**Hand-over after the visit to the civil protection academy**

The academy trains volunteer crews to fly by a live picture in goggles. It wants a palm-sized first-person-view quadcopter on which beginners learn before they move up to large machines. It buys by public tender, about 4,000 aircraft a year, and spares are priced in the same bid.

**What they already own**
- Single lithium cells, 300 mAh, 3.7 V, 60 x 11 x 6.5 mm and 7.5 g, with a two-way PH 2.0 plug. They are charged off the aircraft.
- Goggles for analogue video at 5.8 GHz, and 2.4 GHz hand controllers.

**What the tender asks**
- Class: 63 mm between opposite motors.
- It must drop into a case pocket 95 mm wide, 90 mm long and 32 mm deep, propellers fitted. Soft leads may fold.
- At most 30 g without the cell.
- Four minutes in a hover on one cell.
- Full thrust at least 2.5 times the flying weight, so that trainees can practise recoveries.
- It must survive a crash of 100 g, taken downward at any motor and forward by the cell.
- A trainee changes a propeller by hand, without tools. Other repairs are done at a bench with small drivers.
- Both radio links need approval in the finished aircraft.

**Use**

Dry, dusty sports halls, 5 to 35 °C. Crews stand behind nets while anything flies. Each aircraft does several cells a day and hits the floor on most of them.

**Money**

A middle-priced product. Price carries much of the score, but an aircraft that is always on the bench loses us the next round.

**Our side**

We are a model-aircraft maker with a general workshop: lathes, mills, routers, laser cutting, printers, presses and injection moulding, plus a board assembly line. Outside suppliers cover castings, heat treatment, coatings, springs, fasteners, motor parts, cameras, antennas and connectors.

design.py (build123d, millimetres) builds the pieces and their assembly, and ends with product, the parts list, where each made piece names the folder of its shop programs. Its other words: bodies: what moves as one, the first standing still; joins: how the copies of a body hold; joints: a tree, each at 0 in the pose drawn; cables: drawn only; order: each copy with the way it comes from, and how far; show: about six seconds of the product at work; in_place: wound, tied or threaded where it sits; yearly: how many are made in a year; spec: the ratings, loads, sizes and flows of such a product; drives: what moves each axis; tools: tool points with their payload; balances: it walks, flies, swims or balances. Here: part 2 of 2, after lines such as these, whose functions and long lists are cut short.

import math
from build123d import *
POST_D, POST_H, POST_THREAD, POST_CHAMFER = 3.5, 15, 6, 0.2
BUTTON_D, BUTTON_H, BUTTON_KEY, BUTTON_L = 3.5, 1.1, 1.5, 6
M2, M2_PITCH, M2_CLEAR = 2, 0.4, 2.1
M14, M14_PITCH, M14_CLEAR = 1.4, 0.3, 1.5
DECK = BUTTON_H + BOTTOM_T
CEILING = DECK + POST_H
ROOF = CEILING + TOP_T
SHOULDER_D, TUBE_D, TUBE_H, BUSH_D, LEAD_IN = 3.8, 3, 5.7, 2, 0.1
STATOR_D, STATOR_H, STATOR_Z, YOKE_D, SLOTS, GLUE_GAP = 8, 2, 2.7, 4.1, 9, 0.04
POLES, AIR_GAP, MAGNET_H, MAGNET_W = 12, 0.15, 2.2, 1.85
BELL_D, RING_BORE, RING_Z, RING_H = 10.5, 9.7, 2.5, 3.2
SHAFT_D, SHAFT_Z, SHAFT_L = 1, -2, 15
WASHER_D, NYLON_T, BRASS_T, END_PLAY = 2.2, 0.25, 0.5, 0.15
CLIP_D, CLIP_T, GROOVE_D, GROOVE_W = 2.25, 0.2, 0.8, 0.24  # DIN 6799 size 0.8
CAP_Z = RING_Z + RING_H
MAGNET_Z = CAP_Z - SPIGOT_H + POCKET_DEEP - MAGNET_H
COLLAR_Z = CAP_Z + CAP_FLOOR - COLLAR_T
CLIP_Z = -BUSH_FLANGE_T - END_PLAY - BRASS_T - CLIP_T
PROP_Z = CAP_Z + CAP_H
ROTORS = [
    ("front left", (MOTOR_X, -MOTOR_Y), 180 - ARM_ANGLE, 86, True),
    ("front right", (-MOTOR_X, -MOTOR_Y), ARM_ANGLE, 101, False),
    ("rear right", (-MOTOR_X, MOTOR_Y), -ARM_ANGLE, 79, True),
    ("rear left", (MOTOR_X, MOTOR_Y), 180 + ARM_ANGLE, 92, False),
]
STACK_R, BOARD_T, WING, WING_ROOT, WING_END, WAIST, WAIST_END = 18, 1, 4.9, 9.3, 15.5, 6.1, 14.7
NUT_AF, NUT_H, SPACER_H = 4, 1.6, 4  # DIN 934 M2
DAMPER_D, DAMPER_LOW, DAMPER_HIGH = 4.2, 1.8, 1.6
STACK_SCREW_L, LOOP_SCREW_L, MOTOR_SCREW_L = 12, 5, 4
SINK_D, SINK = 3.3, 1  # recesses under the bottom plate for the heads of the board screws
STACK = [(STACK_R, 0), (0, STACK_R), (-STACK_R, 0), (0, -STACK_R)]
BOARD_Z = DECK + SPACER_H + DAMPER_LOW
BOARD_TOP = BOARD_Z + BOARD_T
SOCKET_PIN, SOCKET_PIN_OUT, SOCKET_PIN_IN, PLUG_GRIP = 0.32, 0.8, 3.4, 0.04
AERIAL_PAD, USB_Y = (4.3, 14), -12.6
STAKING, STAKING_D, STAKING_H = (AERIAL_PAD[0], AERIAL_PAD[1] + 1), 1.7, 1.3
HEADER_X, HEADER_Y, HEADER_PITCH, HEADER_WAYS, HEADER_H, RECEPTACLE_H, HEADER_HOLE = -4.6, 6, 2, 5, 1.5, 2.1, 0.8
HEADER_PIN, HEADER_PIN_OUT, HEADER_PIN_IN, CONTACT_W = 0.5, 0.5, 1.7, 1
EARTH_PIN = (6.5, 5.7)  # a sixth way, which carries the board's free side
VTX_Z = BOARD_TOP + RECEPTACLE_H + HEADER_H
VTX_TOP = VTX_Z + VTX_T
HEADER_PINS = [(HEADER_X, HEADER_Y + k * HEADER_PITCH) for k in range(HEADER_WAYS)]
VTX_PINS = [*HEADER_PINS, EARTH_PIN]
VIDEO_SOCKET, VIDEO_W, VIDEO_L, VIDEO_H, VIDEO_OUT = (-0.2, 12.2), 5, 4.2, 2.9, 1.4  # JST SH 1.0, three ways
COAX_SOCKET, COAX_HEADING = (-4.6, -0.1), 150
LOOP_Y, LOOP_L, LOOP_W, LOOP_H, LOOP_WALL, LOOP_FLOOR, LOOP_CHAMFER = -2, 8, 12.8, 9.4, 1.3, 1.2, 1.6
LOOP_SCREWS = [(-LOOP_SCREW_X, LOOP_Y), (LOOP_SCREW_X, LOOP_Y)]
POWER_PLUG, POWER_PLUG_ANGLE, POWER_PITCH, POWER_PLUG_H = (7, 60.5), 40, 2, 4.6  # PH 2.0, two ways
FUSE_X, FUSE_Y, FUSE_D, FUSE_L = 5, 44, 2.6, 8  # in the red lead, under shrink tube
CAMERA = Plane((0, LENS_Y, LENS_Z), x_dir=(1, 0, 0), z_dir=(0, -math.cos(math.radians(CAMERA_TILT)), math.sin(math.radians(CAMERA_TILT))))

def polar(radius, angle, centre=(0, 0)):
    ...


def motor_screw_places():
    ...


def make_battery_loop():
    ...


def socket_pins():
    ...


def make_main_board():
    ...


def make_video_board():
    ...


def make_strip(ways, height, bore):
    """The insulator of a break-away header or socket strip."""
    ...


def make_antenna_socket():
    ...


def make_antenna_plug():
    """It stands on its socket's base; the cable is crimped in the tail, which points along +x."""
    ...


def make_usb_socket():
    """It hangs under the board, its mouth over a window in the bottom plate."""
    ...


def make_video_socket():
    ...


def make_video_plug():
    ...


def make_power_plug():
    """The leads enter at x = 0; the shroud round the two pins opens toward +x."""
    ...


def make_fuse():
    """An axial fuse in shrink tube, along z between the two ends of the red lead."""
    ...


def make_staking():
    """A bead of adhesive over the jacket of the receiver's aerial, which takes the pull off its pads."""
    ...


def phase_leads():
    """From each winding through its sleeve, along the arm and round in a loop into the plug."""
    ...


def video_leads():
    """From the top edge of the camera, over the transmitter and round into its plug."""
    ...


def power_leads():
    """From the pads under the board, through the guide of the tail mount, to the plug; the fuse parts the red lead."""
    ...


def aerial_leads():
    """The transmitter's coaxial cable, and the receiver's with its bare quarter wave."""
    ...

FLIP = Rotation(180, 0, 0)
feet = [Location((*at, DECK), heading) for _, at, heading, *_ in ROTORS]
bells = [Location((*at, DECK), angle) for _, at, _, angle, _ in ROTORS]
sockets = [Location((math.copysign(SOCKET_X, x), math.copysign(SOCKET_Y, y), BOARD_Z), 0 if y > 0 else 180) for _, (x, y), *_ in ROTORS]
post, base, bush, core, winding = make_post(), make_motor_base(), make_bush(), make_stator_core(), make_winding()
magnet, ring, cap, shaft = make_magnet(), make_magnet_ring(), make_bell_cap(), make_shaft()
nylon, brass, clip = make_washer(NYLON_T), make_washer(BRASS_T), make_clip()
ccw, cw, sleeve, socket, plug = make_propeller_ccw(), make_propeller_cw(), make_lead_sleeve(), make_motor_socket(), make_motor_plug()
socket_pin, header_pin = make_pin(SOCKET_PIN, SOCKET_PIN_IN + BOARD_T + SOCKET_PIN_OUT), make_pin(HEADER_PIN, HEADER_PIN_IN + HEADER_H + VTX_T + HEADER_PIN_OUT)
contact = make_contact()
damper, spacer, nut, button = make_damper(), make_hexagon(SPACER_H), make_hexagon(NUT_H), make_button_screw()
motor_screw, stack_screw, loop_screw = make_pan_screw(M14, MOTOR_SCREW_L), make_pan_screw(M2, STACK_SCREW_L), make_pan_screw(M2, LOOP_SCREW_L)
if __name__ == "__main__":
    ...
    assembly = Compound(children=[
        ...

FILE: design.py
        Location((0, LOOP_Y, ROOF)) * make_battery_loop(),  # Battery loop-1
        *[Location((x, y, CEILING)) * FLIP * loop_screw for x, y in LOOP_SCREWS],  # Loop screw
        *[foot * base for foot in feet],  # Motor base
        *[foot * Location((0, 0, TUBE_H)) * bush for foot in feet],  # Bush
        *[foot * FLIP * bush for foot in feet],  # Bush
        *[foot * Location((0, 0, STATOR_Z)) * core for foot in feet],  # Stator
        *[foot * Location((0, 0, STATOR_Z)) * winding for foot in feet],  # Stator winding
        *[foot * sleeve for foot in feet],  # Lead sleeve
        *[Location((x, y, BUTTON_H)) * FLIP * motor_screw for x, y in motor_screw_places()],  # Motor screw
        *[bell * Location((0, 0, RING_Z)) * ring for bell in bells],  # Rotor ring
        *[bell * Location((0, 0, MAGNET_Z), k * 360 / POLES) * magnet for bell in bells for k in range(POLES)],  # Magnet
        *[bell * Location((0, 0, CAP_Z)) * cap for bell in bells],  # Bell cap
        *[bell * Location((0, 0, SHAFT_Z)) * shaft for bell in bells],  # Shaft
        *[bell * Location((0, 0, COLLAR_Z - NYLON_T)) * nylon for bell in bells],  # Nylon washer
        *[bell * Location((0, 0, CLIP_Z + CLIP_T)) * brass for bell in bells],  # Brass washer
        *[bell * Location((0, 0, CLIP_Z)) * clip for bell in bells],  # Shaft clip
        *[bell * Location((0, 0, PROP_Z)) * ccw for bell in bells[0::2]],  # Propeller CCW
        *[bell * Location((0, 0, PROP_Z)) * cw for bell in bells[1::2]],  # Propeller CW
        *[Location((x, y, BUTTON_H + SINK)) * FLIP * stack_screw for x, y in STACK],  # Board screw
        *[Location((x, y, DECK)) * spacer for x, y in STACK],  # Spacer
        *[Location((x, y, DECK + SPACER_H)) * damper for x, y in STACK],  # Damper
        *[Location((x, y, BOARD_TOP + DAMPER_HIGH)) * nut for x, y in STACK],  # Nut
        *[Location((x, y, ROOF + LOOP_FLOOR)) * nut for x, y in LOOP_SCREWS],  # Nut
        Location((0, 0, BOARD_Z)) * make_main_board(),  # Main board-1
        Location((*STAKING, BOARD_TOP)) * make_staking(),  # Aerial staking-1
        *[place * socket for place in sockets],  # Motor socket
        *[Location((x, y, BOARD_Z - SOCKET_PIN_IN)) * socket_pin for x, y in socket_pins()],  # Socket pin
        *[place * plug for place in sockets],  # Motor plug
        Location((0, USB_Y, BOARD_Z)) * make_usb_socket(),  # USB socket-1
        Location((*HEADER_PINS[HEADER_WAYS // 2], BOARD_TOP)) * make_strip(HEADER_WAYS, RECEPTACLE_H, CONTACT_W),  # Stacking socket-1
        Location((*EARTH_PIN, BOARD_TOP)) * make_strip(1, RECEPTACLE_H, CONTACT_W),  # Earth socket-1
        *[Location((x, y, BOARD_TOP)) * contact for x, y in VTX_PINS],  # Socket contact
        Location((*HEADER_PINS[HEADER_WAYS // 2], VTX_Z - HEADER_H)) * make_strip(HEADER_WAYS, HEADER_H, HEADER_PIN),  # Stacking header-1
        Location((*EARTH_PIN, VTX_Z - HEADER_H)) * make_strip(1, HEADER_H, HEADER_PIN),  # Earth header-1
        *[Location((x, y, VTX_Z - HEADER_H - HEADER_PIN_IN)) * header_pin for x, y in VTX_PINS],  # Header pin
        Location((0, 0, VTX_Z)) * make_video_board(),  # Video board-1
        Location((*VIDEO_SOCKET, VTX_TOP)) * make_video_socket(),  # Camera socket-1
        Location((*VIDEO_SOCKET, VTX_TOP)) * make_video_plug(),  # Camera plug-1
        Location((*COAX_SOCKET, VTX_TOP)) * make_antenna_socket(),  # Antenna socket-1
        Location((*COAX_SOCKET, VTX_TOP), COAX_HEADING) * make_antenna_plug(),  # Antenna plug-1
        Location((*POWER_PLUG, POWER_PLUG_H / 2), POWER_PLUG_ANGLE) * make_power_plug(),  # Battery plug-1
        Location((FUSE_X, FUSE_Y, POWER_PLUG_H / 2), (-90, 0, 0)) * make_fuse(),  # Fuse-1
    ])


def copies(name, *numbers):
    return [f"{name}-{n}" for n in numbers]


def thread(male, d, pitch, start, end):
    return {"male": male, "d": d, "pitch": pitch, "from": [0, 0, start], "to": [0, 0, end]}


def put(names, way, travel):
    return {"put": names, "from": list(way), "travel": travel}


def magnets(n):
    return copies("Magnet", *range((n - 1) * POLES + 1, n * POLES + 1))


def socket_copies(n):
    return [f"Motor socket-{n}", *copies("Socket pin", 3 * n - 2, 3 * n - 1, 3 * n)]


def motor_steps(n):
    """The bell and the stator of one motor are built aside, then slid together and clipped."""
    # The finished bell is balanced with a dab of putty between two magnets
    bell = [{"put": [f"Bell cap-{n}"]}, put([f"Rotor ring-{n}"], BELOW, 5), put(magnets(n)[0::2], BELOW, 6), put(magnets(n)[1::2], BELOW, 6), put([f"Shaft-{n}"], BELOW, 12), put([f"Nylon washer-{n}"], BELOW, 10)]
    return {"group": f"motor {n}", "steps": [
        {"put": [f"Motor base-{n}"]}, put([f"Bush-{n}"], ABOVE, 4), put([f"Bush-{n + 4}"], BELOW, 4), put([f"Stator-{n}", f"Stator winding-{n}"], ABOVE, 6),
        {"group": f"bell {n}", "steps": bell}, put([f"@bell {n}"], ABOVE, 12), put([f"Brass washer-{n}"], BELOW, 3), put([f"Shaft clip-{n}"], (*polar(-1, ROTORS[n - 1][3]), 0), 4),
        put([f"Lead sleeve-{n}"], (*polar(1, ROTORS[n - 1][2]), 0), 4)]}


ABOVE, BELOW, FOUR = (0, 0, 1), (0, 0, -1), (1, 2, 3, 4)
PROPELLERS = ["Propeller CCW-1", "Propeller CW-1", "Propeller CCW-2", "Propeller CW-2"]
STATOR = "wound stator of a brushless motor 0802, 9 slots, 17000 KV, 3.7 V 5 A, with leads"
MOTOR_SOCKET = "board socket PicoBlade 1.25, 3 ways, upright"
HEADER = "board-to-board connector, break-away pin header, one row, 2 mm pitch, 1.5 high"
RECEPTACLE = "board-to-board connector, break-away socket strip, one row, 2 mm pitch, 2.1 high"
PINS, CONTACTS = (copies(name, *range(1, len(VTX_PINS) + 1)) for name in ("Header pin", "Socket contact"))
FPV_CAMERA = "analog FPV camera 10 x 10, 1/3 inch CMOS, 800 TVL, 5 V 0.5 W"
spin = lambda *turns: {name: 360 * t * (1 if ccw else -1) for (name, *_, ccw), t in zip(ROTORS, turns)}

product = {
    "name": "1S micro FPV quadcopter, 63 mm",
    "yearly": 4000,
    "balances": True,
    "pieces": {
        "Bottom plate": {"folder": "bottom_plate", "material": "carbon fibre laminate", "finish": "#2a2b2d plastic"},
        "Top plate": {"folder": "top_plate", "material": "phenolic laminate", "finish": "#36373a plastic"},
        "Post": {"folder": "post", "material": "aluminium 6061-T6", "finish": "aluminium", "threads": [thread(False, M2, M2_PITCH, 0, POST_THREAD), thread(False, M2, M2_PITCH, POST_H, POST_H - POST_THREAD)]},
        "Camera mount": {"folder": "camera_mount", "material": "TPU", "finish": "black plastic"},
        "Tail mount": {"folder": "tail_mount", "material": "TPU", "finish": "black plastic"},
        "Battery loop": {"folder": "battery_loop", "material": "TPU", "finish": "black plastic"},
        # Unfilled nylon, dyed, is translucent at this thickness; polycarbonate, the usual choice, would need blades of 1.0 in these moulds. The bore's size holds once it has taken up its water
        "Propeller CCW": {"folder": "propeller_ccw", "material": "PA6", "finish": "#ffa12e translucent plastic"},
        "Propeller CW": {"folder": "propeller_cw", "material": "PA6", "finish": "#ffa12e translucent plastic"},
        "Motor base": {"folder": "motor_base", "material": "aluminium 7075-T6", "finish": "black anodised"},
        "Bell cap": {"folder": "bell_cap", "material": "aluminium 7075-T6", "finish": "black anodised"},
        "Rotor ring": {"folder": "rotor_ring", "material": "free-cutting steel 11SMnPb30", "finish": "blackened steel"},
        "Shaft": {"folder": "shaft", "material": "stainless steel 420", "finish": "steel"},
        "Main board": {"folder": "main_board", "material": "FR4", "finish": "#23347a plastic"},
        "Video board": {"folder": "video_board", "material": "FR4", "finish": "#27548f plastic"},
        "Stator": {"bought": STATOR, "material": "electrical steel", "finish": "#3f5a48 paint", "grams": 0.33},
        "Stator winding": {"bought": STATOR, "material": "copper", "finish": "copper", "grams": 0.42},
        "Magnet": {"bought": "neodymium arc magnet N52SH for an 0802 motor rotor, 2.2 x 1.85 x 0.68", "material": "neodymium", "finish": "nickel", "grams": 0.021},
        "Bush": {"bought": "flanged sintered bronze bush 1 x 2 x 1.5, oiled", "material": "sintered bronze", "finish": "bronze", "grams": 0.03},
        "Nylon washer": {"bought": "nylon thrust washer 1 x 2.2 x 0.25", "material": "PA6", "finish": "white plastic", "grams": 0.001},
        "Brass washer": {"bought": "brass thrust washer 1 x 2.2 x 0.5", "material": "brass", "finish": "brass", "grams": 0.012},
        "Shaft clip": {"bought": "E-clip DIN 6799 size 0.8", "material": "spring steel", "finish": "blackened steel", "grams": 0.004},
        "Lead sleeve": {"bought": "heat-shrink tube 2.5 x 3", "material": "polyolefin", "finish": "black rubber", "grams": 0.01},
        "Camera": {"bought": FPV_CAMERA, "material": "ABS", "finish": "black plastic", "grams": 1.69},
        "Camera glass": {"bought": FPV_CAMERA, "material": "glass", "finish": "#3a3550 glass", "grams": 0.01},
        "Video antenna": {"bought": "sleeve dipole antenna 5.8 GHz on coaxial cable", "material": "PVC", "finish": "#33363c plastic", "grams": 0.6},
        "Aerial staking": {"bought": "bead of black epoxy staking adhesive", "material": "epoxy", "finish": "black plastic", "grams": 0.003},
        "Motor socket": {"bought": MOTOR_SOCKET, "material": "PA6", "finish": "#e6dcc3 plastic", "grams": 0.065},
        "Socket pin": {"bought": MOTOR_SOCKET, "material": "brass", "finish": "nickel", "grams": 0.005},
        "Motor plug": {"bought": "crimp plug PicoBlade 1.25, 3 ways", "material": "PA6", "finish": "white plastic", "grams": 0.05},
        "USB socket": {"bought": "board socket USB micro B, upright, 7 high", "material": "brass", "finish": "nickel", "grams": 0.28},
        "Camera socket": {"bought": "board socket JST SH 1.0, 3 ways, side entry", "material": "PA6", "finish": "#efe9dc plastic", "grams": 0.07},
        "Camera plug": {"bought": "crimp plug JST SH 1.0, 3 ways", "material": "PA6", "finish": "white plastic", "grams": 0.04},
        "Battery plug": {"bought": "battery plug PH 2.0 with solid pins, 2 ways, on a 22 AWG lead", "material": "PA6", "finish": "white plastic", "grams": 0.3},
        "Fuse": {"bought": "axial micro fuse 15 A, fast, 2.4 x 7.1, in shrink tube", "material": "epoxy", "finish": "black rubber", "grams": 0.15},
        "Antenna socket": {"bought": "board socket U.FL, coaxial", "material": "brass", "finish": "brass", "grams": 0.016},
        "Antenna plug": {"bought": "crimp plug U.FL, coaxial", "material": "brass", "finish": "brass", "grams": 0.05},
        "Stacking header": {"bought": HEADER, "material": "PA6", "finish": "black plastic", "grams": 0.04},
        "Earth header": {"bought": HEADER, "material": "PA6", "finish": "black plastic", "grams": 0.008},
        "Header pin": {"bought": HEADER, "material": "brass", "finish": "brass", "grams": 0.01},
        "Stacking socket": {"bought": RECEPTACLE, "material": "PA6", "finish": "black plastic", "grams": 0.045},
        "Earth socket": {"bought": RECEPTACLE, "material": "PA6", "finish": "black plastic", "grams": 0.009},
        "Socket contact": {"bought": RECEPTACLE, "material": "phosphor bronze", "finish": "brass", "grams": 0.012},
        "Damper": {"bought": "rubber damping grommet M2 for flight controllers, 4.2 x 5", "material": "rubber", "finish": "black rubber", "grams": 0.05},
        "Spacer": {"bought": "nylon hexagon spacer M2 x 4, threaded", "material": "PA6", "finish": "white plastic", "grams": 0.048, "threads": [thread(False, M2, M2_PITCH, 0, SPACER_H)]},
        "Nut": {"bought": "polycarbonate hexagon nut M2", "material": "PC", "finish": "#dfe3e8 plastic", "grams": 0.02, "threads": [thread(False, M2, M2_PITCH, 0, NUT_H)]},
        "Post screw": {"bought": "button head socket screw M2 x 6, nickel plated, with locking patch", "material": "steel", "finish": "nickel", "grams": 0.195, "threads": [thread(True, M2, M2_PITCH, 0, -BUTTON_L)]},
        "Motor screw": {"bought": "pan head screw M1.4 x 4, cross recess, with locking patch", "material": "steel", "finish": "nickel", "grams": 0.066, "threads": [thread(True, M14, M14_PITCH, 0, -MOTOR_SCREW_L)]},
        "Loop screw": {"bought": "pan head screw M2 x 5, cross recess", "material": "steel", "finish": "nickel", "grams": 0.13, "threads": [thread(True, M2, M2_PITCH, 0, -LOOP_SCREW_L)]},
        "Board screw": {"bought": "pan head screw M2 x 12, cross recess", "material": "steel", "finish": "nickel", "grams": 0.26, "threads": [thread(True, M2, M2_PITCH, 0, -STACK_SCREW_L)]},
    },
    # The thrust washers float on the shaft; they are counted with the rotor
    "bodies": {"frame": ["Bottom plate-1"], **{
        f"{name} rotor": [f"{piece}-{n}" for piece in ("Rotor ring", "Bell cap", "Shaft", "Nylon washer", "Brass washer", "Shaft clip")] + magnets(n) + [PROPELLERS[n - 1]]
        for n, (name, *_) in enumerate(ROTORS, 1)}},
    "joins": [
        *[join for n in FOUR for join in (
            # The press closes the bushes' bores, so they are sized last: a polished pin is pushed through both in line, and leaves them at 1.000 to 1.006
            [f"Bush-{n}", f"Motor base-{n}", "press"], [f"Bush-{n + 4}", f"Motor base-{n}", "press"], [f"Stator-{n}", f"Motor base-{n}", "glue"],
            # The spigot's light press centres the ring, and retaining compound on its lap and shoulder holds it
            [f"Bell cap-{n}", f"Rotor ring-{n}", "press"], [f"Bell cap-{n}", f"Rotor ring-{n}", "glue"],
            # The shaft is pressed home to its collar with the same compound, as its bore is only drilled; the propeller goes on dry
            [f"Shaft-{n}", f"Bell cap-{n}", "press"], [f"Shaft-{n}", f"Bell cap-{n}", "glue"], [PROPELLERS[n - 1], f"Shaft-{n}", "press"],
            [f"Shaft clip-{n}", f"Shaft-{n}", "snap"], *[[m, f"Rotor ring-{n}", "glue"] for m in magnets(n)],
            *[[pin, "Main board-1", "solder"] for pin in socket_copies(n)[1:]],
            # The plugs hold by their contacts' springs and a friction lock, and pull out by hand
            [f"Motor plug-{n}", f"Motor socket-{n}", "press"])],
        ["Camera plug-1", "Camera socket-1", "press"], ["Antenna plug-1", "Antenna socket-1", "press"],
        *[join for pin, contact in zip(PINS, CONTACTS) for join in ([pin, "Video board-1", "solder"], [contact, "Main board-1", "solder"], [pin, contact, "press"])],
        ["Antenna socket-1", "Video board-1", "solder"],
        ["USB socket-1", "Main board-1", "solder"], ["Camera socket-1", "Video board-1", "solder"], ["Aerial staking-1", "Main board-1", "glue"],
        ["Camera-1", "Camera mount-1", "press"], ["Video antenna-1", "Tail mount-1", "press"],
        ["Post-1", "Camera mount-1", "press"], ["Post-2", "Camera mount-1", "press"], ["Post-3", "Tail mount-1", "press"],
    ],
    "joints": [{"name": name, "type": "hinge", "on": "frame", "moves": f"{name} rotor", "at": [*at, DECK + STATOR_Z], "axis": [0, 0, 1]} for name, at, *_ in ROTORS],
    # 17000 rpm/V gives 0.56 mN m an ampere: 3 A for good, 5 A peak, 62900 rpm unloaded at 3.7 V
    "drives": [{"joint": name, "by": [f"Stator-{n}", f"Rotor ring-{n}"], "rated": 0.0017, "peak": 0.0028, "speed": 62900 * 6, "brake": False} for n, (name, *_) in enumerate(ROTORS, 1)],
    "tools": [{"on": "Battery loop-1", "at": [0, LOOP_Y, ROOF + LOOP_H / 2], "payload_kg": 0.0075}],
    # Rails: the cell (1S 300 mAh, sold apart), 3.7 V, 4 A in a hover and 11 A at full throttle, by the red and black 22 AWG lead, with a 15 A fuse in the red, to the main board's bridges and their controllers;
    #   5 V 0.6 A from the main board's step-up converter: 0.1 A for that board's other chips, and through the stacking header 0.25 A for the video board and 0.1 A for the camera;
    #   3.3 V 0.2 A from a linear regulator on each board
    # Motors: each has its own three-phase bridge of 5 A and controller on the main board, by three black leads and a keyed plug; it takes 2.5 A at full throttle, which is limited in time and by the board's temperature, and is switched off if it stalls;
    #   the idle phase gives the rotor's position and the bridge brakes it, so there is no encoder and no brake
    # Sensors: gyro, accelerometer, cell voltage and board temperature on the main board; the camera by the red, black and yellow leads to the video board's socket
    # Radio: the receiver's 2.4 GHz aerial from the main board, the 5.8 GHz antenna by its coaxial cable and U.FL plug from the video board
    # Stop: the pilot's disarm switch, or loss of the link, opens all four bridges; pulling the battery plug cuts everything
    "cables": phase_leads() + video_leads() + power_leads() + aerial_leads(),
    "order": [
        {"put": ["Bottom plate-1"]},
        *[step for n in FOUR for step in (motor_steps(n), put([f"@motor {n}"], ABOVE, 10))],
        put(copies("Motor screw", *range(1, 13)), BELOW, 6),
        put(copies("Board screw", *FOUR), BELOW, 15),
        put(copies("Spacer", *FOUR), ABOVE, 12),
        # The battery lead is soldered to the main board on the bench, and comes down with it
        {"group": "boards", "steps": [
            {"put": ["Main board-1"]}, {"put": ["Aerial staking-1"], "in_place": "poured"}, put(["USB socket-1"], BELOW, 6), *[put(socket_copies(n), BELOW, 6) for n in FOUR],
            put(["Stacking socket-1", *CONTACTS[:-1]], ABOVE, 6), put(["Earth socket-1", CONTACTS[-1]], ABOVE, 6),
            *[put([f"Damper-{n}"], (x / STACK_R, y / STACK_R, 0), 6) for n, (x, y) in enumerate(STACK, 1)]]},
        put(["@boards"], ABOVE, 20),
        put(["Battery plug-1", "Fuse-1"], ABOVE, 20),
        put(copies("Nut", *FOUR), ABOVE, 10),
        put(copies("Motor plug", *FOUR), BELOW, 8),
        {"group": "transmitter", "steps": [
            {"put": ["Video board-1"]}, put(["Camera socket-1", "Antenna socket-1"], ABOVE, 5), put(["Stacking header-1", *PINS[:-1]], BELOW, 5), put(["Earth header-1", PINS[-1]], BELOW, 5)]},
        put(["@transmitter"], ABOVE, 6),
        {"group": "nose", "steps": [{"put": ["Camera mount-1"]}, put(copies("Post", 1, 2), ABOVE, 18), put(["Camera-1", "Camera glass-1"], -CAMERA.z_dir, 12)]},
        put(["@nose"], ABOVE, 20),
        put(["Camera plug-1"], (0, 1, 0), 6),
        {"group": "tail", "steps": [{"put": ["Tail mount-1"]}, put(["Post-3"], ABOVE, 18), put(["Video antenna-1"], (0, -1, 0), 20)]},
        # The tail mount's guide snaps down over the battery lead, and the antenna is plugged in
        put(["@tail"], ABOVE, 20),
        put(["Antenna plug-1"], ABOVE, 5),
        put(copies("Post screw", 1, 2, 3), BELOW, 8),
        {"group": "lid", "steps": [{"put": ["Top plate-1"]}, put(["Battery loop-1"], ABOVE, 5), put(["Nut-5"], (-1, 0, 0), 6), put(["Nut-6"], (1, 0, 0), 6), put(copies("Loop screw", 1, 2), BELOW, 8)]},
        put(["@lid"], ABOVE, 10),
        put(copies("Post screw", 4, 5, 6), ABOVE, 8),
        put(PROPELLERS, ABOVE, 20),
    ],
    "show": [
        {"move": spin(1, 1, 1, 1), "seconds": 1.2},
        {"move": spin(5, 5, 5, 5), "seconds": 1.4, "steady": True},
        {"move": spin(8, 8, 10, 10), "seconds": 1.2, "steady": True},
        {"move": spin(13, 11, 15, 13), "seconds": 1.2, "steady": True},
        {"move": spin(15, 13, 17, 15), "seconds": 1.2},
    ],
    # The loads are each propeller's full thrust, and a crash of 100 g on each motor and on the cell in its loop
    "spec": {"grams": 29, "volts": 3.7, "watts": 14.8, "run_hours": 0.067, "loads": [
        *[{"on": name, "newtons": 0.25, "way": list(ABOVE)} for name in PROPELLERS],
        *[{"on": name, "newtons": 2.6, "way": list(BELOW)} for name in copies("Motor base", *FOUR)],
        {"on": "Battery loop-1", "newtons": 7.4, "way": [0, -1, 0]}]},
}
